**Electronic repeater pipette**

**Who needs it**
- Laboratory staff who put equal doses into long rows of vessels, including viscous and volatile liquids.
- A handheld, battery-driven pipette that fills a disposable dispenser syringe once and empties it in 1 to 100 equal doses.

**Business**
- 8,000 a year. A premium product.
- We are a small laboratory-instrument maker with our own moulding shop. Moulds may have two outside slides at most; assembly is by hand.

**Targets**
- Within 200 × 75 × 38 mm and 200 g, without syringe.
- 25 N on the piston, filling and dispensing; full 50 mm stroke within 6 s.
- Smallest dose 1 µL from a 0.1 mL syringe (50 mm stroke), set in steps of 1% of that or finer.
- Holds the piston between doses without power.
- Recognises eight syringe sizes; never doses with the syringe unlocked.
- Syringe changed with at most 15 N at any step.
- Dispense key clicks at 5 N or less, wherever it is pressed.
- Two hours on one charge, with the piston moving a fifth of the time.
- Used at 15 to 40 °C; wiped with water or isopropanol.

**Must fit**
- Syringes: barrel up to 20.8 mm; flange 24 × 3 mm with a 2 × 1.5 mm index notch; piston collar 7.5 × 2 mm on a 4.5 mm neck. The flange's upper face has four code places, 2.6 and 7.2 mm either side of the notch's centre line, each high or 1.3 mm low. One is always high.
- Our charging stand: 12 V, 500 mA. Two spring pins, 25.6 mm apart, 14 mm in front of the syringe axis; two lugs for sockets 3.8 × 1.5 × 1 mm, 27.2 mm apart, 4.3 mm behind it.

# The design

## What one microlitre asks of the drive

A 0.1 mL syringe empties over 50 mm, so 1 µL is 0.5 mm of piston and 1% of it is 5 µm. The drive must place the piston that finely, push and pull 25 N, and cover 50 mm in 6 s. I rate it at 30 N. A current limit caps a stall at 45 N, at the thread friction assumed below, which the pieces in the thrust path must survive as well.

## Fitting a 50 mm stroke into one hand

| Choice | Taken | Rejected, and why |
|---|---|---|
| Piston drive | M4 × 0.7 screw and nut | Rack with a 12-tooth, module 0.4 pinion: 15.1 mm a turn needs 47:1 for 5 µm with a 64-count encoder, plus a brake |
| Reduction | One 12:60 gear pair | Motor straight on the screw: 0.7 mm / 64 = 11 µm, and 25 N needs 10.6 N mm from a 3.5 N mm motor |
| Motor's place | In front of the screw | Beside it: 14.5 + 7.5 + 1.8 mm on one side and 16 on the other make 39.8 mm, over 38. In line: only 7 mm remains in the head for gearhead and coupling, so the body grows while the room in front stays empty |
| Loading | Sideways, flange on a fixed end plate | End-on: the latch would carry the dispensing thrust |
| Piston grip | Two sprung jaws | Fixed fork: cannot snap over a collar that it meets from above |

Screw, carriage and piston share one axis, so the thrust doesn't tilt the carriage on its rods. The carriage is a hollow push rod, because the screw reaches 52.5 mm further into it when it is raised.

## Screw, gears and bearings

- **Step:** one motor turn lifts 0.7 / 5 = 0.14 mm; 64 counts give 2.2 µm.
- **Torque:** at a thread friction of 0.15, 30 N × 1.77 mm × tan(3.6° + 9.8°) = 12.7 N mm. Through 5:1 at 90% that is 2.8 of the motor's 3.5 N mm.
- **Holding:** the 3.6° lead angle is well under the 9.8° friction angle, so the thread locks itself.
- **Speed:** 2 W at 3.5 N mm is 91 turns a second; 375 turns take 4.1 s.
- **Gears:** a profile shift of 0.3 keeps the 12-tooth pinion from being undercut.
- **Bearings:** two flanged 4 × 9 × 4 bearings take thrust both ways. Their inner rings touch, so the lock nut clamps ring on ring and doesn't load the balls.
- **Rods:** two 2.5 mm rods, 14 mm apart, stop the nut from turning with 0.9 N each.

## Holding a syringe that comes in from the side

The barrel enters a 21 mm slot and the flange a nest with 0.1 mm of play round it. A nose in the nest enters the index notch, so the code always meets its switches. Two strip springs press the flange on the end plate with about 6 N each. A rail, 0.15 mm above the flange, takes the pull of filling.

One sliding lock with 14 mm of travel does the rest. Up, its cams squeeze the jaws' tails and open the hooks. Down, it frees them, bars the flange after 12.2 mm and closes a switch at 13.4 mm. The controller fills and doses only while that switch is closed.

The jaw spring gives 4.1 N × 11.7 mm = 48 N mm on each jaw. The rated pull opens with 15 N × 2.1 mm = 32 N mm.

## Reading the size

Four lever switches, 4.8 mm high, face the flange at 3.8 mm. A high place presses a lever 1 mm, and it closes after 0.3. A low place clears it by 0.3 mm, and still by 0.15 when the flange is lifted to its rail. Three places give eight sizes; the one that is always high reports a syringe.

## A key pressed hundreds of times a day

The dispense key is 26 mm long and hinged 37.5 mm from its switch, outside its own opening. A hinge at the key's edge would leave that end dead. Switch and return spring need about 2.6 N over the switch, 2 N at the far end and 4 N at the hinge end. Two feet land on the board after 0.7 mm and spare the switch.

## Housing, pack and stand

The seam splits the body into a front shell with display, board and pack, and a rear shell with drive, lock and dispense key. Each half is assembled open. Walls are 1.8 mm. The pack, 4.8 V and 300 mAh, sits in front of the carriage under a snap cover. The main board is to charge it from the stand's 12 V; the charger, the controller and the home magnet's sensor aren't in the model yet.

## Pieces and how they are made

At 8,000 a year, moulds pay for the shaped plastic pieces.

| Pieces | Material | Process | What it asks |
|---|---|---|---|
| Front and rear shell, battery cover | PC-ABS | Injection moulding | 1° draft, but a square ledge under the flange; one slide for the end face; six tilted screw holes drilled in a jig |
| Step key, lock knob | PC-ABS | Injection moulding | Hollow backs |
| Lock slider, gear wheel | Acetal | Injection moulding | Detent arms within 2% strain; no gate on a tooth |
| Pinion | PA6 | Injection moulding | Gate on the end face |
| Motor block, carriage, abutment, jaws | PBT-GF30 | Injection moulding | Ribs instead of lumps; bearing and rod seats reamed in one jig |
| Window | PC | Injection moulding | Polished tool, gate on the hidden rim |
| Key mat | Silicone | Compression moulding | Thin webs |
| Lead screw | Stainless 304 | Heading, thread rolling, turning | Run-out before the collar |
| Drive nut | Brass C360 | Turning, tapping | 7 mm of thread |
| Jaw pins; charge contacts | Stainless 304; brass C260 | Cold heading, knurling | No undercuts |
| Flange springs, battery contacts | Spring steel 301 | Stamping | Bend radii of 4 thicknesses or more |
| Coil springs | Stainless 304 | Coiling | Room before solid length |
| Three boards | FR4 | Etching, reflow | Surface-mounted switches |

Bought: motor with encoder, bearings, rods, display, switches, pack, leads with plugs, magnet, rivets, screws, washer and lock nut.

## Order of assembly

1. Carriage: nut, magnet, jaws, pins, spring.
2. Abutment: code board and flange springs, riveted together.
3. Motor block: bearings, motor, pinion, screw, wheel, lock nut, rods; then carriage and abutment.
4. Rear shell: lock, step key, its spring and board; then the drive, on two screws.
5. Front shell: window, key mat, main board, contacts with their leads.
6. Plug the leads, close the shells with five screws, fit pack and cover.
7. Test homing, lock switch and codes; calibrate by weighing water.

## Check against the brief

- **Size:** met, 180 × 64 × 33 mm over knob and keys, within 200 × 75 × 38.
- **Mass:** met, 173 g of 200.
- **25 N:** met by calculation for motor and jaws: at 30 N they use 2.8 of 3.5 N mm and 32 of 48 N mm. Thread friction and the housing under thrust are to be tested; stresses along the thrust path at the 45 N stall are still to be worked out.
- **Stroke:** met, the piston moves 52.1 mm, and 100 doses of 0.5 mm take 50. **6 s:** 4.1 s worked; to be tested.
- **1% of 1 µL:** met for the step, 2.2 µm or 0.44%; dosing accuracy to be tested by weighing.
- **Holds without power:** met by the lead angle, 3.6° against 9.8° of friction.
- **Eight sizes:** met, three places that are high or low. **No dosing unlocked:** the switch is there; to be tested with the controller's program.
- **Syringe change, 15 N:** to be tested. Estimates are 9 N to insert the syringe and 10.5 N to close the lock.
- **Dispense key, 5 N:** 4 N at the worst end; to be tested.
- **Two hours:** to be tested. 2.7 W / 4.8 V × 1/5 = 0.11 A gives 2.7 h, less what display and controller draw between doses.
- **Temperature and wiping:** to be tested.
- **Syringe and stand:** met in size: a 21 mm slot for the 20.8 mm barrel; contacts 25.6 mm apart and 14 in front of the axis, sockets 27.2 apart and 4.3 behind it. Charging to be tested. **Moulds:** met, two slides at most: two for the carriage's bores, one on the front shell, one for each jaw's hook.
- **Cost:** not costed.

Weak spots, of which those of the jaws and the latch are still to be mended:

- The collar has 1.2 mm of play between anvil and hooks, and the flange 0.15. The first portion after each filling is therefore discarded.
- At the 45 N stall the pull opens each jaw with 47 N mm against the spring's 48. Only friction adds margin, and a slicker thread lifts the stall above 45 N. Before release the jaw spring must get stiffer or the current limit lower.
- The cover latch is estimated at 1.5% strain, close to what PC-ABS springs back from. Its legs must get longer or thinner, unless a sum for repeated opening clears them.
- The seat and the lock's slot are open to the drive, so the instrument may be wiped but never rinsed.

design.py (build123d, millimetres) builds the pieces and their assembly, and ends with product, the parts list, where each made piece names the folder of its shop programs. Its other words: bodies: what moves as one, the first standing still; joins: how the copies of a body hold; joints: a tree, each at 0 in the pose drawn; after: joints that move first; holds_by: the pair that keeps a setting, or hand, or load; loose: taken away before the rest moves; stops: copies that meet at the end of a range; couples: gears, screws, belts and cables; followers: pushed along until they touch; springs: their two ends; cables: drawn only; order: each copy with the way it comes from, and how far; show: about six seconds of the product at work; stands: false if it is held, hung or bolted down; pushed: stays until it is moved on; bends: pressed aside as the other moves; limbs: a latch, tab or flap that bends as part of its piece; yearly: how many are made in a year; spec: the ratings, loads, sizes and flows of such a product; turn: leaves its place by turning. Part 1 of 2:

FILE: design.py
"""Electronic repeater pipette. X runs from the head to the syringe seat, Y from the battery cover to the back, Z across."""
import math
from functools import cache

from build123d import *


# Housing
LENGTH, DEPTH, HEAD_W, GRIP_W, REAR_R, EDGE_R, END_R = 180, 43, 33, 32, 11, 2, 0.6
WALL, DRAFT, RIB_DRAFT = 1.8, 1, 0.6
SEAM, SEAM_GAP, SEAM_R, SKIRT_X, SKIRT_Y = 20.5, 0.25, 11, 173.3, 38.5
LIP_Y, LIP_END = 19.2, 160  # lap joint of the shells
FACE_Y, FACE_TILT = 0.8, 10
ROWS = [  # x, half width, front, and the front corner's depth and width; the display face cuts off what lies before it
    *[(x, HEAD_W / 2, -30, 17, 9) for x in range(-3, 50, 6)],
    (50, HEAD_W / 2, -29, 17, 9), (54, HEAD_W / 2, -27.5, 17, 9), (57, HEAD_W / 2, -25.5, 17, 9.5), (60, HEAD_W / 2, -22.5, 17, 10),
    (63, HEAD_W / 2, -18.5, 17, 10), (65.5, HEAD_W / 2, -14, 16.5, 10), (67.5, 16.4, -9.5, 15.5, 10), (69, 16.1, -6, 14, 10),
    (71.5, 15.7, -3, 12.5, 10), (75, 15.2, -1, 11, 10), (79, 14.9, -0.1, 10, 10), (83, 14.7, 0, 10, 10), (87, 14.7, 0, 10, 10),
    (91, 15, 0, 10, 10), (95, 15.4, 0, 10, 10), (99, 15.9, 0, 10, 10), (103, GRIP_W / 2, 0, 10, 10)]
SIDES = (1, -1)
SCREW_D, SCREW_L, CASE_SCREW_L, PILOT, CLEAR, BOSS_D, UNDER_HEAD = 2, 6, 12, 1.6, 2.2, 4.2, 1.6
CASE_SCREWS, TOP_SCREW_X = [(x, s * 12) for x in (107, 157) for s in SIDES], 4.8

# Display and keys: u runs down the display face, v across it, w into it
PANE_U, PANE_L, PANE_W, BEVEL, BEVEL_ANGLE = 23, 25.5, 19, 1.2, 52
WINDOW_T, WINDOW_RIM = 1, 1.4
LCD_U, LCD_L, LCD_W, LCD_T, LCD_PINS = 23.3, 29, 22, 2.5, [(38.6, v) for v in (-3, -1, 1, 3)]
KEYS_U, ARROW_OFF, SIDE_KEY_V, KEY_PROUD, KEY_PLAY = 54, 5, 8.2, 1.4, 0.35
ARROW = [(-3.5, 0), (-3.4, -1.8), (-2.6, -3.1), (0, -2.9), (2.7, -1.7), (3.8, 0), (2.7, 1.7), (0, 2.9), (-2.6, 3.1), (-3.4, 1.8)]
OVAL = [(0, -2.3), (2.5, -2.2), (4.7, -1.8), (5.7, -0.6), (4.7, 1), (2.5, 2), (0, 2.4), (-2.5, 2), (-4.7, 1), (-5.7, -0.6), (-4.7, -1.8), (-2.5, -2.2)]
KEYS = {"up": (KEYS_U - ARROW_OFF, 0, ARROW, 180), "down": (KEYS_U + ARROW_OFF, 0, ARROW, 0),
        "menu": (KEYS_U, SIDE_KEY_V, OVAL, 0), "enter": (KEYS_U, -SIDE_KEY_V, OVAL, 180)}
MAT_L, MAT_T, MAT_RIM, MAT_SQUEEZE = 21.6, 0.6, 1, 0.4
SWITCH_L, SWITCH_W, SWITCH_BODY, SWITCH_H, SWITCH_TRAVEL, KEY_GAP = 4.2, 3.2, 1.8, 2.5, 0.25, 0.3
BOARD_T, BOARD_W, BOARD_DEEP, BOARD_PILOT, BOARD_U = 1.6, 25, 5.8, 4.6, (2, 66.5)
PIN_HOLE, WIRE_HOLE, SOCKET_HOLE = 0.9, 0.6, 5  # in the boards
PLUGS = {"power": (47, -9.8), "motor": (55.9, -9.8), "step": (47, 9.8), "code": (55.9, 9.8)}  # on the main board, beside the motor
BOARD_SCREWS = [(u, s * v) for u, v in ((4.8, 9.3), (40.3, 9.3), (63.8, 7.8)) for s in SIDES]

# Battery cover and well
COVER_X, COVER_SLANT, COVER_END, COVER_Y, COVER_R, COVER_GAP, END_GAP = 77, 5.5, 171, 9.5, 5, 0.3, 0.7
GROOVES, GROOVE_X, GROOVE_PITCH, GROOVE_W, GROOVE_DEEP, GROOVE_Y = 15, 106.5, 3.9, 2.7, 0.4, 6.8
LATCH_W, RECESS_W, CATCH_X, CATCH_Y = 16, 17, 175.6, 4.6
LATCH_Y, BARB, LATCH_SWING, TONGUE_X, TONGUE_W, TONGUE_Y, TONGUE_T, COVER_SWING = 12.5, 0.8, 9, 75.2, 8, 1.5, 1.4, 10
LATCH_LEG = 10.4  # where the latch's free leg joins its bend
PACK_X, PACK_L, CELL_D, FLOOR_Y, WELL_W = 102, 60, 10.7, 13.1, 28.2  # four 2/3 AAA cells
WELL_RIBS, PACK_KEY_Z, PACK_CAP = (120, 143), 9.6, 3  # the key is a rib in the well and a notch in the pack's end cap
LEAF_X, LEAF_Y, LEAF_W, LEAF_T, LEAF_R, LEAF_TAIL = 92.5, 15.5, 4.4, 0.3, 1.2, 5.6  # battery contacts
LEAVES = {"plus": 6, "thermistor": 0, "minus": -6}
LEAF_RUN = [(11.2, -66), (8.2, -54), (3.2, 0)]  # straight, then bend; the pack presses it back 0.9
COMBS, WIRE_Y, CODE_PITCH, CODE_WIRE_D, CHARGE_Z, POWER_WIRE_D = (112, 132, 152), 15.5, 1.6, 0.6, 8.3, 0.8  # leads behind the well
CONTACT_Y, CONTACT_Z, CONTACT_D, CONTACT_SUNK = 12, 12.8, 3.4, 0.3
CONTACT_HEAD, CONTACT_PIN, CONTACT_L, CUP_D, CUP_L = 0.8, 1.6, 5.4, 0.8, 2
SOCKET_Y, SOCKET_Z, SOCKET_SIZE = 30.3, 13.6, (3.8, 1.5, 1)

# Seat for the makers' common dispenser syringe, which has no published standard.
# It is taken to have a barrel to 20.8, a flange of 24 x 3 with an index notch of 2 x 1.5, and a piston collar of 7.5 x 2 on a neck of 4.5
AXIS_Y, SLOT_W, PLATE_T, PRONG_Y = 26, 21, 2.2, 40.4
FLANGE_D, FLANGE_T, FLANGE_PLAY, NEST_PLAY, NEST_Z, LEDGE_END, NOSE_W, NOSE_L = 24, 3, 0.15, 0.1, 9.3, 31.5, 1.7, 1.3
COLLAR_D, COLLAR_T, COLLAR_PLAY, NECK_D, ANVIL_X = 7.5, 2, 0.6, 4.5, 162.8  # parked, anvil and hooks each clear the collar by its play
ABUTMENT_T, ABUTMENT_Y, PRONG_END, STEM_SLOT, PAD_Z, PAD_W, PAD_END = 2.3, 13, 37.6, 8.3, 7.8, 1.5, 29.5
ABUTMENT_X, FLANGE_X = SKIRT_X - ABUTMENT_T, LENGTH - PLATE_T - FLANGE_T
CODE_T, CODE_SWITCHES = 0.8, [(17.1, -2.6), (17.1, 2.6), (33, 7.2), (33, -7.2)]
CODE_BODY, LEVER_PIVOT, LEVER_L, LEVER_W, LEVER_T, LEVER_H, LEVER_TRAVEL = (3.5, 2.2, 2.4), (1.2, 0, 2), 3.2, 1, 0.6, 4.8, 1.8  # code switch
CODE_LEADS = [k - 2.5 for k in range(6)]
CODE_WIRES = [(25.5 + k * CODE_PITCH, -11.3) for k in CODE_LEADS]
DETECTOR, DETECTOR_BODY, DETECTOR_H, DETECTOR_PUSH = (34, -5.3), (3.5, 2.2, 2), 3.6, 1  # the lock's switch
RIVET_Y, RIVET_Z, RIVET_D, RIVET_HOLE = 16.2, 10.5, 1.5, 1.6
BOW_W, BOW_T, BOW_R, BOW_RUN = 3.4, 0.25, 2, [(4.3, 11), (8.8, -22), (9, 0)]  # flange spring, 6 N when pressed back 0.5
BOW_TAIL, BOW_TRAVEL = 2.3, 0.5 + FLANGE_PLAY  # behind its rivet; at its crest, until the flange lies on the rail

BARREL_D, BORE_D, BORE_L, NOZZLE_L, NOZZLE_D, OUTLET_D, PISTON_L, SYRINGE_TRAVEL = 13.3, 11.3, 60, 20, 2, 0.8, 5, 40
NOTCH_W, NOTCH_L, RIM_W, RIM_H = 2, 1.5, 0.8, 0.6  # index notch, and bevel of the flange's rim
SYRINGE_CODE, CODE_LOW, CODE_W = (1, 0, 1, 1), 1.3, 2  # high or low at each code switch; a low place is a groove that runs out at the flange's rim

# Drive, drawn parked for loading
THRUST, STALL = 30, 45  # rated, and at the current limit
STROKE, OVERRUN = 52.5, 0.8  # up: 50 for the syringe, the rest for play and the first, discarded portion; down: to push the piston home
LEAD_D, PITCH, LEAD_X, LEAD_END = 4, 0.7, 23, 107.3
MODULE, PINION_TEETH, WHEEL_TEETH, SHIFT, BACKLASH, MESH_PLAY = 0.4, 12, 60, 0.3, 0.04, 0.05
GEAR_X, GEAR_W, WHEEL_SEAT, PINION_X, PINION_W = 28.4, 5.6, 3.5, 29.8, 4.4
MOTOR_Y = AXIS_Y - MODULE * (PINION_TEETH + WHEEL_TEETH) / 2 - MESH_PLAY
MOTOR_D, MOTOR_L, MOTOR_PILOT, MOTOR_SHAFT, MOTOR_FLAT, MOTOR_SCREW_Z = 15, 26, 6, 2, 1.7, 5
BLOCK_X, BLOCK_Y, BLOCK_T, BLOCK_L, EAR_Z, EAR_T = 36, 6, 2.3, 5.95, 13.9, 2
BLOCK_SCREWS = [(41, s * 11.5) for s in SIDES]
BEARING_D, BEARING_SEAT, BEARING_W, BEARING_FLANGE, BEARING_LIP = 9, 8.97, 4, 10.3, 1
ROD_D, ROD_SEAT, ROD_GRIP, ROD_L, ROD_X, ROD_Y, ROD_Z = 2.5, 2.48, 6, 132.5, 38.5, 19.5, 7
NUT_X, NUT_L, NUT_D, NUT_FLANGE, NUT_LIP = 99.5, 7, 6, 7.5, 1
MAGNET_X, MAGNET_Y, MAGNET_D, MAGNET_T, MAGNET_RING = 104, 30.4, 4, 2, 6.2
LUG_T, BED_X, BED_END, BED_Y, BED_W, LEAD_IN = 2.5, 129.5, 165.4, 25.3, 15, 0.8
LUGS = (148, ANVIL_X - LUG_T)
PIVOT_X, PIVOT_Z, PIVOT_D, PIVOT_HOLE, PIN_D, PIN_L, PIN_HEAD_D, PIN_HEAD = 144, 4.7, 2.5, 2.65, 2, 3.6, 4, 0.8
JAW_Y, JAW_T, JAW_PLAY, ARM_IN, ARM_OUT = BED_Y + 0.05, 2.5, 0.15, 0.4, 2.4
JAW_OPEN, JAW_BITE = 5.7, 0.7  # degrees to either side of where the hooks press on the piston's neck
HOOK_L, HOOK_H, HOOK_LAND, HOOK_LIP, HOOK_RAMP = 3, 5, 0.6, 1.5, 38
JAW_TAIL, TAB_W, TAB_T, TAB_H, TAB_R, NIB_H, NIB_D, NIB_L = 11.7, 3.6, 2, 8.9, 0.6, 5.7, 2.9, 1.2
JAW_SPRING, KEY_SPRING = (4.2, 0.5, 10, 14), (3.8, 0.3, 6, 12)  # outside, wire, coils, free length

# Lock, drawn pushed up
LOCK_TRAVEL, KNOB_Y, KNOB_W, KNOB_FLAT = 14, 39, 29.4, 9.4
KNOB_ROWS = [(149, 44.2), (151, 46.4), (153.3, 50.4), (155.8, 52.5), (158.4, 50.8), (160.8, 47.6), (162.8, 45.4), (164.4, 44.5), (166, 44.2)]  # x, top
KNOB_CORE = [(152, 43), (153.7, 47.6), (155.9, 50.2), (158.2, 47.9), (160.8, 43)]
KNOB_SCREW_X, GATE_X = 155.5, 152
SLIDER_X, SLIDER_END, SLIDER_W, SLIDER_BACK = 126, 162.6, 11.6, DEPTH - WALL - 0.1
CAM_RAMP, CAM_END, CAM_Y, CAM_Z = 132.8, 137.5, 31.5, 9.6
DETENT_X, DETENT_Z, DETENT_W, DETENT_RISE, DETENT_NOSE = 111, 1.3, 2.4, 0.7, 1.9

# Step key and its board
STEP_X, STEP_L, STEP_PROUD = 67.5, 26, 3
STEP_W, STEP_WALL, STEP_PIVOT, STEP_PIN, STEP_STEM, STEP_LIP, STEP_SPRING_X = 12, 1.3, (105, 38.7), 3.2, 1.8, 52.7, 75.5
STEP_ARM_Z, STEP_ARM_W, STEP_FOOT, STEP_PUSH = 3.9, 3, 3, 0.4  # the switch's rubber button takes what is pushed past its travel
STRIP_X, STRIP_W, STRIP_Y, STRIP_SCREWS = (45, 110), 19, 37, (50.2, 83.5)
STRIP_WIRES = [(x, 7.5) for x in (46.4, 48, 49.6, 51.2)]


def tan(degrees):
    return math.tan(math.radians(degrees))


def level(y, way=1):
    """The plane at that depth, looking to the back (1) or the front (-1)."""
    return Plane((0, y, 0), x_dir=(1, 0, 0), z_dir=(0, way, 0))


FACE = Plane((0, FACE_Y, 0), x_dir=(1, -tan(FACE_TILT), 0), z_dir=(tan(FACE_TILT), 1, 0))
STEP_SWING = math.degrees((KEY_GAP + STEP_PUSH) / (STEP_PIVOT[0] - STEP_X + STEP_STEM / 2))
LOW = (Align.CENTER, Align.CENTER, Align.MIN)


def on_face(u, w=0):
    return tuple(FACE.from_local_coords((u, 0, w)))[:2]


def across(points, width=50):
    """A side profile (x, y), drawn out across the body."""
    return Solid.extrude(Face(Wire.make_polygon([(x, y, -width / 2) for x, y in points])), (0, 0, width))


def rib(x0, x1, z, width, tip, root, draft=RIB_DRAFT):
    """A block along Y that has its sizes at the tip and grows toward its root."""
    high = abs(root - tip)
    grow = high * tan(draft)
    wedge = Solid.make_wedge(x1 - x0, high, width, -grow, -grow, x1 - x0 + grow, width + grow)
    return Pos(x0, tip, z) * Rot(X=180 * (root < tip)) * Pos(0, 0, -width / 2) * wedge


def post(x, z, d, tip, root, draft=RIB_DRAFT):
    """The same, round; without draft, a hole."""
    high, plane = abs(root - tip), Plane((x, tip, z), z_dir=(0, root - tip, 0))
    return Solid.make_cone(d / 2, d / 2 + high * tan(draft), high, plane) if draft else Solid.make_cylinder(d / 2, high, plane)


def side_boss(x, z, tip, root):
    """A screw boss that is joined fully to the side wall."""
    return [post(x, z, 2 * SCREW_D, tip, root), rib(x - 1.5, x + 1.5, z * 1.2, 3, tip, root)]


def section(x, half, front, deep, wide, rear, radius):
    """The outline across the body: round corners, and sides that lean in from the seam."""
    edges, widest = [], SEAM + 0.1
    for s in SIDES:
        def point(y, inward=0):
            return Vector(x, y, s * (half - tan(DRAFT) * abs(y - widest) - inward))
        corners = [point(front, wide), point(front), point(front + deep)], [point(rear - radius), point(rear), point(rear, radius)]
        edges += [Edge.make_bezier(*corner, weights=[1, 0.71, 1]) for corner in corners]
        edges += [Edge.make_line(corners[0][2], point(widest)), Edge.make_line(point(widest), corners[1][0])]
    return Wire(edges + [Edge.make_line(p, (x, p.Y, -p.Z)) for p in (corners[0][0], corners[1][2])])


@cache
def hull(under=0):
    """The body's skin, or the surface that lies so far under it."""
    wires = []
    for k, (x, half, front, deep, wide) in enumerate(ROWS):
        a, b = ROWS[max(k - 1, 0)], ROWS[min(k + 1, len(ROWS) - 1)]
        slope = math.atan2(b[2] - a[2], b[0] - a[0])
        radius = REAR_R + 2 * half - GRIP_W  # keeps the back's edge straight past the waist
        wires.append(section(x - under * math.sin(slope), half - under, front + under * math.cos(slope), deep - under, wide - under, DEPTH - under, radius - under))
    return Solid.make_loft(wires).fuse(Solid.extrude(Face(wires[-1]), (LENGTH + 2 - ROWS[-1][0], 0, 0)))


def lap(under, end, y):
    """What lies inside the lap joint."""
    with BuildPart() as inside:
        add(hull(under))
        add(across([(under, LIP_Y), (end, LIP_Y), (end, y), (under, y)]), mode=Mode.INTERSECT)
        fillet(inside.faces().sort_by(Axis.X)[0].edges().filter_by(lambda e: abs(e.center().Z) > 10), EDGE_R - under)
    return inside.part


def behind_seam(gap=0):
    """All that lies on the rear shell's side of the seam."""
    with BuildPart() as zone:
        with BuildSketch():
            Polygon((-9, SEAM + gap), (SKIRT_X - 0.6 - gap, SEAM + gap), (SKIRT_X + 1 - gap, 60), (-9, 60), align=None)
            fillet(vertices().sort_by_distance((SKIRT_X, SEAM, 0))[0], SEAM_R - gap)
        extrude(amount=25, both=True)
    return zone.part


def cover_zone(gap=0, end_gap=0):
    """All that lies on the cover's side of its joint."""
    end = COVER_END - end_gap
    with BuildPart() as zone:
        with BuildSketch():
            Polygon((COVER_X - COVER_SLANT + gap, -COVER_Y), (end + 0.5, -COVER_Y), (end - 0.3, COVER_Y), (COVER_X + COVER_SLANT + gap, COVER_Y), align=None)
            fillet(vertices().group_by(Axis.Y)[-1], COVER_R)
        extrude(amount=25, both=True)
    return zone.part


def front_hollows():
    """The cover's seat, the battery well and the finger recess at the latch."""
    ribs = [rib(x, x + 1.2, s * (CELL_D + 2.4), 5, COVER_Y - 1, FLOOR_Y) for x in WELL_RIBS for s in SIDES]
    well = rib(PACK_X - 0.8, PACK_X + PACK_L, 0, WELL_W - 0.1, FLOOR_Y, COVER_Y - 0.5, 3).cut(*ribs)
    with BuildPart() as scoop:
        with BuildSketch():
            with BuildLine():
                ramp = SagittaArc((CATCH_X, CATCH_Y - 1.3), (LENGTH + 1, -0.8), 0.5)
                Polyline(ramp @ 0, (CATCH_X, CATCH_Y), (COVER_END - 2, CATCH_Y), (COVER_END - 2, -2), (LENGTH + 1, -2), ramp @ 1)
            make_face()
        extrude(amount=RECESS_W, both=True)
    return [cover_zone(), well, scoop.part & rib(COVER_END - 3, LENGTH + 2, 0, RECESS_W, CATCH_Y + 1, -3)]


def key_outline(u, v, points, turn, grow=0):
    spline = Edge.make_spline([Vector(p) * (1 + grow / Vector(p).length) for p in points], periodic=True)
    return Pos(u, v) * Rot(Z=turn) * Face(Wire([spline]))


def end_holes():
    """Seats of the charging contacts, and the two sockets for the stand's lugs."""
    with BuildPart() as holes:
        with Locations(*[Plane((LENGTH, CONTACT_Y, s * CONTACT_Z), z_dir=(-1, 0, 0)) for s in SIDES]):
            Cylinder(CONTACT_D / 2 + 0.1, CONTACT_SUNK + CONTACT_HEAD, align=LOW)
            Cylinder(CONTACT_PIN / 2 - 0.007, LENGTH - SKIRT_X, align=LOW)
            with Locations((0, 0, CONTACT_SUNK + CONTACT_HEAD)):  # lead-in
                Cone(CONTACT_PIN / 2 + 0.3, CONTACT_PIN / 2 - 0.1, 0.7, align=LOW)
        with Locations(*[Plane((LENGTH, SOCKET_Y, s * SOCKET_Z), x_dir=(0, 1, 0), z_dir=(-1, 0, 0)) for s in SIDES]):
            Box(*SOCKET_SIZE, align=LOW)
    return holes.part


def front_room():
    """The hollow of the front shell, less its bosses and ribs."""
    ramp, floor, plate = COVER_X - 2.2, FLOOR_Y + WALL, LENGTH - PLATE_T
    deck, well = COVER_Y + WALL, (PACK_X - 0.8 - WALL, PACK_X + PACK_L + WALL)
    with BuildPart() as room:
        add(hull(WALL))
        add(across([(WALL - 0.1, 26), on_face(WALL + 0.1, WALL), on_face(69, WALL), (ramp - COVER_SLANT / 2, -COVER_Y / 2), (ramp + COVER_SLANT * deck / COVER_Y, deck),
                    (well[0] - 0.1, deck), (well[0], floor), (well[1], floor), (well[1] + 0.1, deck), (COVER_END - 1.6, deck), (COVER_END - 1.5, -1),
                    (plate - 0.35, -1), (plate - 0.08, AXIS_Y)]), mode=Mode.INTERSECT)
        inside = [post(TOP_SCREW_X, 0, BOSS_D, 27, -2), rib(0, TOP_SCREW_X, 0, 3, 27, -2), rib(COVER_END - 0.5, LENGTH, 0, RECESS_W + 2.6, CATCH_Y, -2)]
        inside += [split(post(on_face(u, BOARD_DEEP - 1.5)[0], -v, 4, 9, -9), FACE.offset(BOARD_DEEP), Keep.BOTTOM, Mode.PRIVATE) for u, v in BOARD_SCREWS]
        inside += [shape for x, z in CASE_SCREWS for shape in side_boss(x, z, LIP_Y + 1, FLOOR_Y)]
        for s in SIDES:
            inside += [rib(ABUTMENT_X - 1.3, ABUTMENT_X - 0.08, s * 15.1, 4, LIP_Y + 1, 0),  # groove and seat for the abutment
                       rib(ABUTMENT_X + 0.3, SKIRT_X, s * (RECESS_W / 2 + 0.7), 1, ABUTMENT_Y, 0),
                       rib(SKIRT_X + 0.3, LENGTH, s * (FLANGE_D / 2 + 3.55), 6, 27, 0),  # flange guide
                       rib(LENGTH - 4, LENGTH, s * (CONTACT_Z + 1), 5.2, CONTACT_Y + 1.8, 0),
                       rib(FLANGE_X + 0.2, LENGTH, s * NEST_Z, 1.1, SEAM, 0)]  # cheek of the flange's nest
        inside += [post(LEAF_X, z, BOSS_D, LEAF_Y, COVER_Y) for z in LEAVES.values()]
        leads = [(k * CODE_PITCH, CODE_WIRE_D) for k in CODE_LEADS] + [(s * CHARGE_Z, POWER_WIRE_D) for s in SIDES]
        slots = [rib(*well, z, d - 0.1, floor, SEAM, 0) for z, d in leads]
        inside += [rib(x, x + 1.2, 0, 2 * CHARGE_Z + 3, floor + 1.5, FLOOR_Y).cut(*slots) for x in COMBS]  # pinch the leads, clear of the carriage
        add(inside, mode=Mode.SUBTRACT)
    return room.part


def make_front_shell(drilled=True):
    """Display head, battery well, and the end plate with the syringe's slot."""
    plate = LENGTH - PLATE_T
    with BuildPart() as shell:
        add(hull())
        add(across([(-0.1, 26), on_face(0.4), on_face(80), (LENGTH, -20), (LENGTH, PRONG_Y),
                    (plate + 0.1, PRONG_Y), (plate + 0.1, SKIRT_Y), (SKIRT_X - 9, SKIRT_Y), (SKIRT_X - 9, 26)]), mode=Mode.INTERSECT)
        add(behind_seam(), mode=Mode.SUBTRACT)
        fillet({e for f in shell.faces().filter_by(GeomType.PLANE) if f.center().X < 50 and f.normal_at().X < -0.1 for e in f.edges() if e.center().Y < SEAM - 1}, EDGE_R)
        fillet(shell.faces().sort_by(Axis.X)[-1].edges(), END_R)
        add(front_room(), mode=Mode.SUBTRACT)
        add(lap(WALL / 2 - 0.06, LIP_END + 0.2, 22), mode=Mode.SUBTRACT)
        add(rib(LIP_END, SKIRT_X + 0.35, 0, GRIP_W - 3.3, LIP_Y, DEPTH), mode=Mode.SUBTRACT)
        add(rib(SKIRT_X - 1, plate - 0.3, 0, FLANGE_D + 1.2, AXIS_Y - 0.5, 44), mode=Mode.SUBTRACT)
        with BuildSketch(Plane.YZ.offset(FLANGE_X)):  # nest: a flat ledge and cheeks that centre the flange on the screw's axis
            with Locations((AXIS_Y, 0)):
                Circle(FLANGE_D / 2 + NEST_PLAY)
            Polygon((AXIS_Y - 1, -FLANGE_D / 2 - 0.65), (DEPTH, -FLANGE_D / 2 - 0.85), (DEPTH, FLANGE_D / 2 + 0.85), (AXIS_Y - 1, FLANGE_D / 2 + 0.65), align=None)
        ledge = across([(SKIRT_X, 0), (plate, 0), (plate, LEDGE_END), (plate + 0.3, DEPTH), (SKIRT_X, DEPTH)])  # square under the flange, drafted behind it
        add(extrude(amount=FLANGE_T + 1, mode=Mode.PRIVATE) & ledge, mode=Mode.SUBTRACT)
        nose = rib(plate - 1.1, plate + 0.5, 0, NOSE_W, AXIS_Y - FLANGE_D / 2 + NOSE_L, CATCH_Y - 0.5)  # enters the flange's notch, so that the code meets its switches
        add(nose.chamfer(0.5, None, nose.edges().group_by(Axis.Y)[-1].filter_by(Axis.X)))
        add(front_hollows(), mode=Mode.SUBTRACT)
        add(rib(PACK_X - 1.5, PACK_X + PACK_CAP - 0.4, PACK_KEY_Z, 1.2, COVER_Y - 3, FLOOR_Y + 0.5))  # keys the pack
        with BuildSketch(Plane.YZ.offset(plate - 0.5)):  # slot for the syringe barrel
            with Locations((AXIS_Y, 0)):
                Circle(SLOT_W / 2)
            Polygon((AXIS_Y, -SLOT_W / 2), (DEPTH, -SLOT_W / 2 - 0.4), (DEPTH, SLOT_W / 2 + 0.4), (AXIS_Y, SLOT_W / 2), align=None)
        extrude(amount=3, mode=Mode.SUBTRACT)
        add(end_holes(), mode=Mode.SUBTRACT)
        with BuildSketch(FACE.offset(BEVEL)) as pane:
            with Locations((PANE_U, 0)):
                RectangleRounded(PANE_L, PANE_W, 0.6)
        extrude(amount=-2, taper=-BEVEL_ANGLE, mode=Mode.SUBTRACT)
        extrude(pane.sketch, amount=1, mode=Mode.SUBTRACT)
        for key in KEYS.values():
            extrude(FACE.offset(WALL / 2) * key_outline(*key, KEY_PLAY), amount=1.5, dir=(0, 1, 0), both=True, mode=Mode.SUBTRACT)
        if drilled:
            add([FACE * Pos(u, v, BOARD_DEEP - BOARD_PILOT) * Solid.make_cylinder(PILOT / 2, BOARD_DEEP) for u, v in BOARD_SCREWS], mode=Mode.SUBTRACT)
        add([post(x, z, CLEAR, FLOOR_Y - 0.1, SEAM) for x, z in CASE_SCREWS] + [post(TOP_SCREW_X, 0, PILOT - 0.25, 7, SEAM)], mode=Mode.SUBTRACT)
        add([rib(COVER_X - 4, COVER_X + 3, 0, TONGUE_W + 0.4, TONGUE_Y - 0.1, FLOOR_Y),  # notch and window for the cover's tongue
             rib(COVER_X - 0.2, COVER_X + 2, 0, TONGUE_W + 0.3, -2, 2)], mode=Mode.SUBTRACT)
        for z in LEAVES.values():
            add([post(LEAF_X, z, PILOT, COVER_Y - 1, SEAM, 0), rib(LEAF_X + 5, PACK_X - 0.5, z, LEAF_W + 0.4, COVER_Y - 1, LEAF_Y + 1)], mode=Mode.SUBTRACT)
    return shell.part


def top_screw_well():
    return post(TOP_SCREW_X, 0, BOSS_D, LIP_Y + UNDER_HEAD, DEPTH + 1)


def make_rear_shell():
    """A trough that carries the drive and the step key, and guides the lock."""
    back, fork, (pivot_x, pivot_y) = DEPTH - WALL, STEP_PIN / 2 + 0.1, STEP_PIVOT
    with BuildPart() as room:
        add(hull(WALL))
        add(across([(WALL - 0.05, LIP_Y - 1), (LENGTH, LIP_Y - 1), (LENGTH, DEPTH), (WALL + 0.4, DEPTH)]), mode=Mode.INTERSECT)
        inside = [post(TOP_SCREW_X, 0, BOSS_D + 2.6, LIP_Y - 2, DEPTH), *[post(x, 0, BOSS_D, STRIP_Y, DEPTH) for x in STRIP_SCREWS]]
        inside += [shape for x, z in CASE_SCREWS for shape in side_boss(x, z, LIP_Y - 2, DEPTH)]
        inside += [shape for x, z in BLOCK_SCREWS for shape in side_boss(x, z, AXIS_Y + EAR_T / 2, DEPTH)]
        for s in SIDES:
            inside += [rib(BLOCK_X - 1.3, BLOCK_X - 0.12, s * EAR_Z, 5, AXIS_Y - 3, DEPTH),  # groove that takes the motor block's thrust, level with the screw
                       rib(BLOCK_X + BLOCK_T + 0.12, BLOCK_X + BLOCK_T + 1.8, s * EAR_Z, 5, AXIS_Y + EAR_T / 2 + 0.3, DEPTH),
                       rib(pivot_x - 2.9, pivot_x + 3, s * (STEP_ARM_Z + STEP_ARM_W / 2 + 0.9), 1.3, STRIP_Y, DEPTH),  # bearing of the step key
                       rib(CAM_END + LOCK_TRAVEL, ABUTMENT_X - 2, s * (SLIDER_W / 2 + 0.8), 1.2, back - 3.2, DEPTH),  # guide and stop of the lock
                       rib(ABUTMENT_X - CODE_T - 1.3, ABUTMENT_X - CODE_T - 0.08, s * 12.1, 10, PRONG_END - 3.1, DEPTH)]  # backs the abutment while filling
        add(inside, mode=Mode.SUBTRACT)
        with BuildSketch(level(back - 2.2)):  # the lock's detent clicks over either end of this ridge
            with Locations((DETENT_X + LOCK_TRAVEL / 2, 0)):
                Rectangle(LOCK_TRAVEL - 1.1, 2 * DETENT_Z)
            chamfer(vertices(), DETENT_RISE + 0.1)
        extrude(amount=3, mode=Mode.SUBTRACT)
    with BuildPart() as shell:
        add(hull())
        add(behind_seam(SEAM_GAP), mode=Mode.INTERSECT)
        add(across([(0, SEAM), (LENGTH, SEAM), (LENGTH, 50), (0.5, 50)]), mode=Mode.INTERSECT)
        fillet([e for e in shell.faces().sort_by(Axis.X)[0].edges() if e.center().Y > SEAM + 1], EDGE_R)
        add(lap(WALL / 2, LIP_END, SEAM + 1))
        add(room.part, mode=Mode.SUBTRACT)
        add([top_screw_well(), post(TOP_SCREW_X, 0, CLEAR, LIP_Y - 1, DEPTH, 0)], mode=Mode.SUBTRACT)
        add([post(x, z, PILOT - 0.2, 32, LIP_Y - 1) for x, z in CASE_SCREWS] + [post(x, 0, PILOT, STRIP_Y - 1, DEPTH - 1.1, 0) for x in STRIP_SCREWS], mode=Mode.SUBTRACT)
        add([post(x, z, PILOT - 0.15, 34, AXIS_Y) for x, z in BLOCK_SCREWS], mode=Mode.SUBTRACT)
        add(rib(pivot_x - fork, pivot_x + fork, 0, 15, STRIP_Y - 1, pivot_y + fork, 0), mode=Mode.SUBTRACT)
        with BuildSketch(level(DEPTH + 1, -1)):
            with Locations((STEP_X, 0)):
                RectangleRounded(STEP_L + 0.6, STEP_W + 0.6, 2.3)
            with Locations((GATE_X, 0)):  # the lock's slot, through which the piston head comes in
                Rectangle(30, STEM_SLOT, align=(Align.MIN, Align.CENTER))
        extrude(amount=DEPTH + 2 - STRIP_Y, taper=-DRAFT, mode=Mode.SUBTRACT)
    return shell.part


LATCH_X = COVER_END + 0.2  # inner face of the latch's fixed leg
LATCH_ROOT = (CATCH_X - 2.7, LATCH_Y - 0.5)


def latch_gap():
    """The room between the legs of the cover's U-spring."""
    with BuildPart() as gap:
        with BuildSketch():
            Polygon((LATCH_X - 0.1, -2), (LATCH_X + 2.9, -2), (LATCH_X + 2.7, LATCH_Y - 1.2), (LATCH_X + 0.4, LATCH_Y - 1.2), align=None)
            fillet(vertices().group_by(Axis.Y)[-1], 0.9)
        extrude(amount=LATCH_W, both=True)
    return gap.part


def make_battery_cover():
    with BuildPart() as grooves:
        with BuildSketch():
            with Locations(*[(GROOVE_X + k * GROOVE_PITCH, 0) for k in range(GROOVES)]):
                SlotOverall(2 * GROOVE_Y, GROOVE_W, rotation=90)
        extrude(amount=GRIP_W, both=True)
        add(hull(GROOVE_DEEP), mode=Mode.SUBTRACT)
    with BuildPart() as latch:
        with BuildSketch():
            Polygon((LATCH_X - 1.35, 0.3), (CATCH_X - 0.45, 0.3), (CATCH_X + 0.05, CATCH_Y + 0.15), (CATCH_X + BARB, CATCH_Y + 0.35), (CATCH_X + BARB, CATCH_Y + 0.85),
                    (CATCH_X - 0.55, CATCH_Y + 3.3), (CATCH_X - 0.7, LATCH_Y), (LATCH_X - 0.8, LATCH_Y), align=None)
            fillet(vertices().group_by(Axis.Y)[-1], 1.9)
        extrude(amount=LATCH_W, both=True)
        add(rib(COVER_END - 3, LENGTH, 0, LATCH_W - 0.3, LATCH_Y + 1, 0), mode=Mode.INTERSECT)
        add(latch_gap(), mode=Mode.SUBTRACT)
    with BuildPart() as cover:
        add(hull())
        add(cover_zone(COVER_GAP, END_GAP), mode=Mode.INTERSECT)
        add(hull(WALL), mode=Mode.SUBTRACT)
        add(grooves.part, mode=Mode.SUBTRACT)
        add(latch.part)
        for s in SIDES:  # lugs that centre the cover in the well; the latch presses them against its ribs
            add(rib(WELL_RIBS[1] + 1.3, WELL_RIBS[1] + 3.3, s * (WELL_W / 2 - 0.65), 1.2, COVER_Y + 2, 0) & hull(WALL / 2))
        add([rib(x, x + 1.2, 0, CELL_D - 2, FLOOR_Y - CELL_D - 0.1, 1) for x in WELL_RIBS])  # hold the pack down
        add(across([(TONGUE_X, TONGUE_Y), (COVER_X + 0.1, TONGUE_Y), (COVER_X + 0.1, -0.1), (COVER_X + 2.7, 0.5),
                    (COVER_X + 2.7, TONGUE_Y + TONGUE_T), (TONGUE_X, TONGUE_Y + TONGUE_T)], TONGUE_W))
    return cover.part


def make_window():
    with BuildPart() as window:
        with BuildSketch():
            RectangleRounded(PANE_L + 2 * WINDOW_RIM, PANE_W + 2 * WINDOW_RIM, 1)
        extrude(amount=WINDOW_T)
        with BuildSketch():
            RectangleRounded(PANE_L - 0.3, PANE_W - 0.3, 0.5)
        extrude(amount=BEVEL - WALL)
    return window.part


def make_key_mat():
    rim = BOARD_DEEP - WALL
    with BuildPart() as mat:
        with BuildSketch() as sheet:
            with Locations((KEYS_U, 0)):
                Rectangle(MAT_L, BOARD_W)
            with Locations(*[(u + 3.5, v + math.copysign(3.5, v)) for u, v in BOARD_SCREWS[-2:]]):  # round the board's lower bosses
                RectangleRounded(12, 12, 2.4, mode=Mode.SUBTRACT)
        extrude(amount=rim + MAT_SQUEEZE)
        with BuildSketch(Plane.XY.offset(MAT_T)):
            offset(sheet.sketch, -MAT_RIM)
        extrude(amount=rim, mode=Mode.SUBTRACT)
        for key in KEYS.values():
            extrude(key_outline(*key), amount=WALL + KEY_PROUD, dir=(0, 0, -1))
        fillet(mat.edges().group_by(Axis.Z)[0], 0.5)
        with Locations(*[key[:2] for key in KEYS.values()]):  # plungers
            Cylinder(1.3, rim - SWITCH_H - KEY_GAP, align=LOW)
    return mat.part


def make_step_key():
    """Hinged far below, so that it feels alike along its length. Two feet beside the switch land on the board and take the finger's force."""
    pivot_x, y = STEP_PIVOT
    top = DEPTH + STEP_PROUD
    with BuildPart() as key:
        with BuildSketch(level(y)) as outline:
            with Locations((STEP_X, 0)):
                RectangleRounded(STEP_L, STEP_W, 2)
        extrude(amount=top - y, taper=DRAFT)
        fillet(key.edges().group_by(Axis.Y)[-1], 1)
        add([rib(STEP_LIP, STEP_X, 0, 5, DEPTH - WALL, y), *[rib(STEP_X, pivot_x + 1, s * STEP_ARM_Z, STEP_ARM_W, y + 2.2, y, 0) for s in SIDES]])  # lip and hinge arms
        with BuildSketch(level(y)):
            offset(outline.sketch_local, -STEP_WALL)
        extrude(amount=top - y - STEP_WALL, taper=DRAFT, mode=Mode.SUBTRACT)
        with Locations(*[(pivot_x, y, s * (STEP_ARM_Z + 0.9)) for s in SIDES]):
            Cylinder(STEP_PIN / 2, STEP_ARM_W + 1.6, rotation=(0, 0, 90))
        sole = STRIP_Y + (pivot_x - STEP_X + STEP_FOOT / 2) * tan(STEP_SWING)
        add([rib(STEP_X - STEP_FOOT / 2, STEP_X + STEP_FOOT / 2, s * (STEP_W - STEP_WALL) / 2, STEP_WALL - 0.1, sole, y) for s in SIDES])
        add([post(STEP_X, 0, STEP_STEM, STRIP_Y + SWITCH_H + KEY_GAP, top - 1), post(STEP_SPRING_X, 0, 2.6, y + 1, top - 1)])
    return key.part


def fin(rows, width):
    """The knob's skin: a saddle over the back's corners that rises to a thumb rest."""
    wires = []
    for x, top in rows:
        shoulder = width / 2 - 3.7 + 0.4 * (top - rows[0][1])
        arcs = [Edge.make_bezier((x, KNOB_Y, s * width / 2), (x, top, s * shoulder), (x, top, s * KNOB_FLAT / 2), weights=[1, 0.89, 1]) for s in SIDES]
        wires.append(Wire(arcs + [Edge.make_line(arcs[0] @ k, arcs[1] @ k) for k in (0, 1)]))
    return Solid.make_loft(wires)


def make_lock_knob():
    start, end = KNOB_ROWS[0][0], KNOB_ROWS[-1][0]
    with BuildPart() as hollow:
        add(Solid.extrude(Face(section(start - 9, GRIP_W / 2 + 0.15, 5, 2, 2, DEPTH + 0.15, REAR_R + 0.15)), (40, 0, 0)))
        add(fin(KNOB_CORE, KNOB_W - 4.4))
        keys = [rib(GATE_X, SLIDER_END - 1, s * (STEM_SLOT / 2 - 0.75), 1.1, SLIDER_BACK, 52) for s in SIDES]
        add([*keys, post(KNOB_SCREW_X, 0, BOSS_D, SLIDER_BACK, 52), rib(KNOB_SCREW_X - 1.4, KNOB_SCREW_X + 1.4, 0, STEM_SLOT - 1.5, SLIDER_BACK, 52)], mode=Mode.SUBTRACT)
    with BuildPart() as knob:
        add(fin(KNOB_ROWS, KNOB_W))
        add(across([(start + 0.05, KNOB_Y - 1), (end - 0.05, KNOB_Y - 1), (end - 0.3, 55), (start + 0.3, 55)]), mode=Mode.INTERSECT)
        add(rib(ANVIL_X - 0.3, end + 1, 0, STEM_SLOT, DEPTH - 1, 55), mode=Mode.SUBTRACT)  # lets the piston head pass
        add(across([(start - 4.5, DEPTH), (start + 1, DEPTH), (start + 1, DEPTH + 1.35), (start - 3.5, DEPTH + 1.2)], 9))  # tongue
        add(hollow.part, mode=Mode.SUBTRACT)
        add(post(KNOB_SCREW_X, 0, PILOT, SLIDER_BACK - 1, 48.5, 0), mode=Mode.SUBTRACT)
    return knob.part


def tab_point(back, out):
    """Where a point of an open jaw's tail lies (x, z), so far behind its pivot and outside it."""
    spot = Vector(-back, out).rotate(Axis.Z, JAW_OPEN)
    return PIVOT_X + spot.X, PIVOT_Z + spot.Y


def make_lock_slider():
    """Pushed up, it opens the jaws. Pushed down, it frees them, shuts the flange in its nest and only then closes the lock switch."""
    front, arm = SLIDER_BACK - UNDER_HEAD, DETENT_Z + 0.3
    cam = tab_point(JAW_TAIL - TAB_W / 2 + TAB_R, ARM_OUT - TAB_R)[1] + TAB_R - (front - JAW_Y - TAB_H) * tan(RIB_DRAFT)
    toe, bar = FLANGE_X - FLANGE_PLAY - LOCK_TRAVEL, AXIS_Y + FLANGE_D / 2 + NEST_PLAY
    finger = ABUTMENT_X - CODE_T - DETECTOR_H + DETECTOR_PUSH - LOCK_TRAVEL
    with BuildPart() as slider:
        add(rib(SLIDER_X, SLIDER_END, 0, SLIDER_W, front, SLIDER_BACK, 0))
        add(rib(SLIDER_X, CAM_END, 0, 2 * CAM_Z, front - 1.5, front, 0))
        add(across([(toe - 1, front), (toe - 1, bar), (SLIDER_END - 0.6, bar), (SLIDER_END, bar + 0.6), (SLIDER_END, front)], SLIDER_W))  # bars the flange's rim
        add(rib(toe - 2, toe, 0, STEM_SLOT - 0.8, bar - 2, front))  # holds the flange's rear down
        add(rib(finger - 2, finger, DETECTOR[1] + 0.5, 1.8, DETECTOR[0] - 1, front))
        with BuildSketch(level(front, -1)):  # cams that squeeze the jaws' tails
            Polygon((SLIDER_X, cam + 1.5), (CAM_RAMP, cam), (CAM_END, cam), (CAM_END, cam + 2.2), (CAM_RAMP, cam + 2.2), (SLIDER_X, CAM_Z), align=None)
            mirror(about=Plane.XZ)
        extrude(amount=front - CAM_Y, taper=RIB_DRAFT)
        with BuildSketch(level(SLIDER_BACK, -1)):  # detent arms
            Polygon((DETENT_X - DETENT_NOSE, arm), (DETENT_X, DETENT_Z - DETENT_RISE), (DETENT_X + DETENT_NOSE, arm),
                    (SLIDER_X + 1, arm), (SLIDER_X + 1, arm + DETENT_W), (DETENT_X - DETENT_NOSE, arm + DETENT_W), align=None)
            mirror(about=Plane.XZ)
        extrude(amount=UNDER_HEAD + 1)
        add(post(KNOB_SCREW_X, 0, CLEAR, front - 1, DEPTH, 0), mode=Mode.SUBTRACT)
    return slider.part


def make_motor_block(stock=0):
    """Z along the lead screw, from the gears' side; X toward the back. With stock, as moulded: smaller seats and no holes in the ears."""
    motor, rod = MOTOR_Y - AXIS_Y, ROD_Y - AXIS_Y
    with BuildPart() as block:
        with BuildSketch():
            Polygon((BLOCK_Y - AXIS_Y, 0), (BLOCK_Y - AXIS_Y, 6), (-3, EAR_Z), (4.5, EAR_Z), (7, 4), (7, 0), align=None)
            mirror(about=Plane.XZ)
        extrude(amount=BLOCK_T)
        with BuildSketch(Plane.XY.offset(BLOCK_T)):  # ears that are screwed to the rear shell
            with Locations(*[(0, z) for _, z in BLOCK_SCREWS]):
                Rectangle(EAR_T + 0.05, 4.7)
        extrude(amount=BLOCK_SCREWS[0][0] + 2.8 - BLOCK_X - BLOCK_T, taper=RIB_DRAFT)
        with BuildSketch(Plane.XY.offset(BLOCK_T)):
            Circle(BEARING_D / 2 + 1.25)
        extrude(amount=BLOCK_L - BLOCK_T, taper=RIB_DRAFT)
        with BuildSketch(Plane.XY.offset(BLOCK_T)):
            with Locations(*[(rod, s * ROD_Z) for s in SIDES]):
                Circle(ROD_D / 2 + 0.95)
        extrude(amount=ROD_X + ROD_GRIP - BLOCK_X - BLOCK_T, taper=RIB_DRAFT)
        with BuildSketch(Plane.XY.offset(BLOCK_T)):  # upper stop of the carriage
            with Locations((6.1, 0)):
                Rectangle(1.7, 4)
        extrude(amount=MAGNET_X - MAGNET_RING / 2 - STROKE - BLOCK_X - BLOCK_T, taper=RIB_DRAFT)
        Cylinder((BEARING_SEAT - stock) / 2, BLOCK_L, align=LOW, mode=Mode.SUBTRACT)
        with Locations((motor, 0)):
            Hole(MOTOR_PILOT / 2 + 0.05)
            with Locations(*[(0, s * MOTOR_SCREW_Z) for s in SIDES]):
                Hole(0.9)
        with Locations(*[(rod, s * ROD_Z, ROD_X - BLOCK_X) for s in SIDES]):
            Cylinder((ROD_SEAT - stock) / 2, ROD_GRIP + 1, align=LOW, mode=Mode.SUBTRACT)
        if not stock:
            with Locations(*[(0, z, x - BLOCK_X) for x, z in BLOCK_SCREWS]):
                Cylinder(CLEAR / 2, 2 * EAR_T, rotation=(0, 90, 0), mode=Mode.SUBTRACT)
    return block.part


def seat_outline(half, front, back, slot):
    """A horseshoe round the piston, shaped to the rear shell; X toward the back."""
    with BuildSketch() as horseshoe:
        with Locations((front, 0)):
            Rectangle(DEPTH - WALL - 0.3 - front, 2 * half, align=(Align.MIN, Align.CENTER))
        fillet(vertices().group_by(Axis.X)[-1], REAR_R - WALL - 0.1)
        with Locations((back, 0)):
            Rectangle(9, 40, align=(Align.MIN, Align.CENTER), mode=Mode.SUBTRACT)
        with Locations((AXIS_Y + 10, 0)):
            SlotCenterToCenter(20, slot, mode=Mode.SUBTRACT)
    return horseshoe.sketch


def make_abutment():
    """The wall over the flange; Z toward the syringe."""
    lift = FLANGE_X - FLANGE_PLAY - ABUTMENT_X
    with BuildPart() as abutment:
        extrude(seat_outline(GRIP_W / 2 - WALL - 0.3, ABUTMENT_Y, PRONG_END, STEM_SLOT), amount=ABUTMENT_T)
        with BuildSketch(Plane.XY.offset(ABUTMENT_T)):  # a rail that takes the flange while filling, keeps it from rocking and stiffens the bridge
            with Locations((ABUTMENT_Y, 0)):
                Rectangle(PAD_END - ABUTMENT_Y, 2 * PAD_Z + PAD_W, align=(Align.MIN, Align.CENTER))
            with Locations((ABUTMENT_Y + PAD_W, 0)):
                RectangleRounded(PAD_END, 2 * PAD_Z - PAD_W, 1.5, align=(Align.MIN, Align.CENTER), mode=Mode.SUBTRACT)
        extrude(amount=lift - ABUTMENT_T)
        chamfer(abutment.edges().group_by(Axis.Z)[-1].group_by(Axis.X)[-1], 1.1)
        with BuildSketch():  # rod sockets, and lower stop of the carriage
            with Locations(*[(ROD_Y, s * ROD_Z) for s in SIDES]):
                Circle(ROD_D / 2 + 1.1)
        extrude(amount=ANVIL_X + OVERRUN - ABUTMENT_X, taper=RIB_DRAFT)
        with Locations(*[(ROD_Y, s * ROD_Z, 0.8) for s in SIDES]):
            Cone(ROD_D / 2 + 0.14, ROD_D / 2 + 0.05, 9, align=(Align.CENTER, Align.CENTER, Align.MAX), mode=Mode.SUBTRACT)
        with BuildSketch():
            with Locations(*CODE_SWITCHES):
                RectangleRounded(5, 3.4, 0.8)
        extrude(amount=ABUTMENT_T, mode=Mode.SUBTRACT)
        with Locations(*[(RIVET_Y, s * RIVET_Z) for s in SIDES]):
            Hole(RIVET_HOLE / 2)
        with Locations(*CODE_WIRES):  # room for the solder joints
            Box(2, 2, 2, mode=Mode.SUBTRACT)
    return abutment.part


def carriage_bores():
    """The nut's seat; the rods' bores, one round and one oval."""
    with BuildPart() as bores:
        with BuildSketch(Plane.YZ.offset(LUGS[0] - 1)):
            with Locations((ROD_Y, ROD_Z)):
                Circle(ROD_D / 2 + 0.1)
            with Locations((ROD_Y, -ROD_Z)):
                SlotCenterToCenter(0.3, ROD_D + 0.2, rotation=90)
        extrude(amount=ANVIL_X + 2 - LUGS[0])
    return Solid.make_cylinder(NUT_D / 2 - 0.03, NUT_L + 0.9, Plane((NUT_X, AXIS_Y, 0), z_dir=(1, 0, 0))), bores.part

def make_carriage():
    """Nut at the top, a hollow push rod for the lead screw, and below it the bed of the jaws."""
    top, bed, groove, anvil = NUT_X + NUT_LIP, BED_Y - WALL, LEAD_D / 2 + 0.3, AXIS_Y + COLLAR_D / 2 + LEAD_IN
    jaw_stop = PIVOT_Z - ARM_IN - (ANVIL_X - PIVOT_X) * tan(JAW_BITE) - 0.05
    with BuildPart() as carriage:
        with BuildSketch(Plane.YZ.offset(top)):
            with Locations((AXIS_Y, 0)):
                Circle(NUT_D / 2 + 1.3)
        extrude(amount=NUT_L + 0.7)
        add(post(MAGNET_X, 0, MAGNET_RING, MAGNET_Y + MAGNET_T, AXIS_Y + 2, 0))
        add([rib(top + 3, LUGS[1] + 1, 0, 7.5, AXIS_Y - 4, BED_Y), rib(top + 3, BED_X, 0, 7.5, AXIS_Y + 3, BED_Y)])  # push rod, open to the back
        add(rib(BED_X, BED_END, 0, BED_W, bed, BED_Y, 0))
        for x in LUGS:
            add([rib(x + 0.1, x + LUG_T - 0.1, s * (ROD_Z - 0.2), 5, ROD_Y - 2.4, BED_Y) for s in SIDES] + [rib(x + 0.1, x + LUG_T - 0.1, 0, 10, ROD_Y + 0.5, BED_Y)])
        add(rib(LUGS[1] + 0.1, ANVIL_X - 0.05, 0, 2 * jaw_stop, anvil, BED_Y))  # anvil for the piston head, and stop of the jaws
        chamfer(carriage.edges().filter_by(lambda e: abs(e.center().Y - anvil) < 0.01).sort_by(Axis.X)[-1], LEAD_IN)
        add([post(PIVOT_X, s * PIVOT_Z, 4.6, ROD_Y + 2, BED_Y - 1) for s in SIDES])
        add(rib(NUT_X + NUT_L + 0.8, LEAD_END + STROKE + 0.5, 0, 2 * groove, AXIS_Y - groove, AXIS_Y + 6), mode=Mode.SUBTRACT)
        with BuildSketch(Plane.YZ.offset(ANVIL_X - 0.02)):
            with Locations((AXIS_Y, 0)):
                Circle(COLLAR_D / 2 + 0.2)
        extrude(amount=5, mode=Mode.SUBTRACT)
        add(carriage_bores(), mode=Mode.SUBTRACT)
        add([post(PIVOT_X, s * PIVOT_Z, PIN_D - 0.02, ROD_Y, AXIS_Y, 0) for s in SIDES] + [post(MAGNET_X, 0, MAGNET_D + 0.15, MAGNET_Y, DEPTH, 0)], mode=Mode.SUBTRACT)
    return carriage.part


HOOK = ANVIL_X + COLLAR_T + 2 * COLLAR_PLAY - PIVOT_X  # where the hook catches the piston collar


def make_jaw(side):
    """Pivot at the origin, hook toward +X, Y outward. The hook wraps the piston's neck, and its cone snaps over a collar that it meets shut.
    The spring's 48 N mm outweigh the opening moment of the pull, 32 N mm at the rated thrust, without help from friction."""
    axis, ramp = AXIS_Y - JAW_Y, HOOK_L - HOOK_LAND
    with BuildPart() as jaw:
        with BuildSketch():
            with Locations((-JAW_TAIL - TAB_W / 2, -ARM_IN)):
                Rectangle(JAW_TAIL + TAB_W / 2 + HOOK + 1, ARM_IN + ARM_OUT, align=Align.MIN)
            Polygon((-5, 0), (-1.4, -ARM_OUT), (1.4, -ARM_OUT), (5, 0), align=None)
            Circle(PIVOT_HOLE / 2, mode=Mode.SUBTRACT)
        extrude(amount=JAW_T)
        with BuildSketch():  # tab for the lock's cam and the spring
            with Locations((-JAW_TAIL, ARM_OUT)):
                Rectangle(TAB_W, TAB_T, align=(Align.CENTER, Align.MAX))
            fillet(vertices().group_by(Axis.Y)[-1], TAB_R)
        extrude(amount=TAB_H)
        with Locations(Plane((-JAW_TAIL, ARM_OUT - TAB_T, NIB_H), z_dir=(0, -1, 0))):
            Cone(NIB_D / 2, NIB_D / 2 - 0.2, NIB_L, align=LOW)
        with Locations((HOOK, ARM_OUT, axis)):
            Box(HOOK_L, PIVOT_Z + ARM_OUT - HOOK_LIP, HOOK_H, align=(Align.MIN, Align.MAX, Align.CENTER))
        with Locations(Plane((HOOK, -PIVOT_Z, axis), z_dir=(1, 0, 0))):
            Cylinder(NECK_D / 2, HOOK_LAND, align=LOW, mode=Mode.SUBTRACT)
            with Locations((0, 0, HOOK_LAND)):
                Cone(NECK_D / 2, NECK_D / 2 + ramp * tan(HOOK_RAMP), ramp, align=LOW, mode=Mode.SUBTRACT)
    return jaw.part if side > 0 else mirror(jaw.part, Plane.XZ)


def make_jaw_pin():
    """Z from its head. It is set in hot on its knurled shank until the shoulder seats, which leaves the jaw its play."""
    with BuildPart() as pin:
        Cylinder(PIN_HEAD_D / 2, PIN_HEAD, align=LOW)
        Cylinder(PIVOT_D / 2, PIN_HEAD + JAW_T + JAW_PLAY, align=LOW)
        Cylinder(PIN_D / 2, PIN_HEAD + JAW_T + JAW_PLAY + PIN_L, align=LOW)
        chamfer(pin.edges().group_by(Axis.Z)[-1], 0.3)
        fillet(pin.edges().group_by(Axis.Z)[0], 0.2)
    return pin.part


def make_leaf(run, width, thick, radius, hole_at, hole):
    """A spring strip along X with its hole at the origin, bent up (+) or down (-) after each straight."""
    with BuildPart() as leaf:
        end = Plane.YZ.offset(-hole_at) * Pos(0, thick / 2) * Face.make_rect(width, thick)
        for length, angle in run:
            way = end.normal_at()
            extrude(end, amount=length)
            end = Pos(way * length) * end
            if angle:
                up = way.cross(Vector(0, 1, 0)) * math.copysign(radius + thick / 2, angle)
                axis = Axis(end.center() + up, (0, -angle, 0))
                revolve(end, axis, abs(angle))
                end = end.rotate(axis, abs(angle))
        Cylinder(hole / 2, 1, mode=Mode.SUBTRACT)
    return leaf.part


LEAF = (LEAF_RUN, LEAF_W, LEAF_T, LEAF_R, LEAF_TAIL, CLEAR)
BOW = (BOW_RUN, BOW_W, BOW_T, BOW_R, BOW_TAIL, RIVET_HOLE)


def make_battery_contact():
    return make_leaf(*LEAF)


def make_flange_spring():
    return make_leaf(*BOW)


def gear_outline(teeth, shift):
    """Involute teeth of 20 degrees, the first on +X."""
    pitch, pressure = MODULE * teeth / 2, math.radians(20)
    base, root, tip = pitch * math.cos(pressure), pitch + MODULE * (shift - 1.25), pitch + MODULE * (shift + 1)
    half = (MODULE * (math.pi / 2 + 2 * shift * math.tan(pressure)) - BACKLASH) / (2 * pitch) + math.tan(pressure) - pressure

    def point(r, side, k):
        roll = math.acos(min(base / r, 1))
        return Vector(r, 0).rotate(Axis.Z, math.degrees(side * (half - math.tan(roll) + roll)) + 360 * k / teeth)

    edges = []
    for k in range(teeth):
        edges += [Edge.make_three_point_arc(*[point(r, s, k) for r in (root, (root + tip) / 2, tip)]) for s in SIDES]
        edges += [Edge.make_line(point(tip, -1, k), point(tip, 1, k)), Edge.make_line(point(root, 1, k), point(root, -1, k + 1))]
    return Face(Wire(edges))


def make_motor_shaft(under=0):
    with BuildPart() as shaft:
        Cylinder((MOTOR_SHAFT - under) / 2, 18, align=LOW)
        with Locations((MOTOR_FLAT - MOTOR_SHAFT / 2 + 1, 0)):
            Box(2, 2, 2 * PINION_W, mode=Mode.SUBTRACT)
    return shaft.part


def make_pinion():
    with BuildPart() as pinion:
        extrude(gear_outline(PINION_TEETH, SHIFT), amount=PINION_W, dir=(0, 0, 1))
        add(make_motor_shaft(under=0.055), mode=Mode.SUBTRACT)
    return pinion.part


def make_wheel():
    with BuildPart() as wheel:
        extrude(gear_outline(WHEEL_TEETH, -SHIFT), amount=GEAR_W, dir=(0, 0, 1))
        Cylinder(MODULE * WHEEL_TEETH / 2 + 1.3, PINION_X - GEAR_X - 0.5, align=LOW)  # keeps the pinion on its shaft
        with Locations((0, 0, 1.6)):
            Cylinder(MODULE * WHEEL_TEETH / 2 - 2.2, GEAR_W, align=LOW, mode=Mode.SUBTRACT)
        Cone(3, 2.8, BLOCK_X - BEARING_LIP - GEAR_X, align=LOW)
        Hole(WHEEL_SEAT / 2 - 0.03)
        with Locations(*[(0, s * 6.5) for s in SIDES]):  # for a pin spanner, while the lock nut is tightened
            Hole(1.25)
        chamfer(wheel.edges().group_by(Axis.Z)[-1].sort_by(SortBy.RADIUS)[0], 0.4)
    return wheel.part


COLLAR_X = BLOCK_X - BEARING_LIP + 2 * BEARING_W  # the bearings stand ring to ring, so the nut clamps nothing through their balls
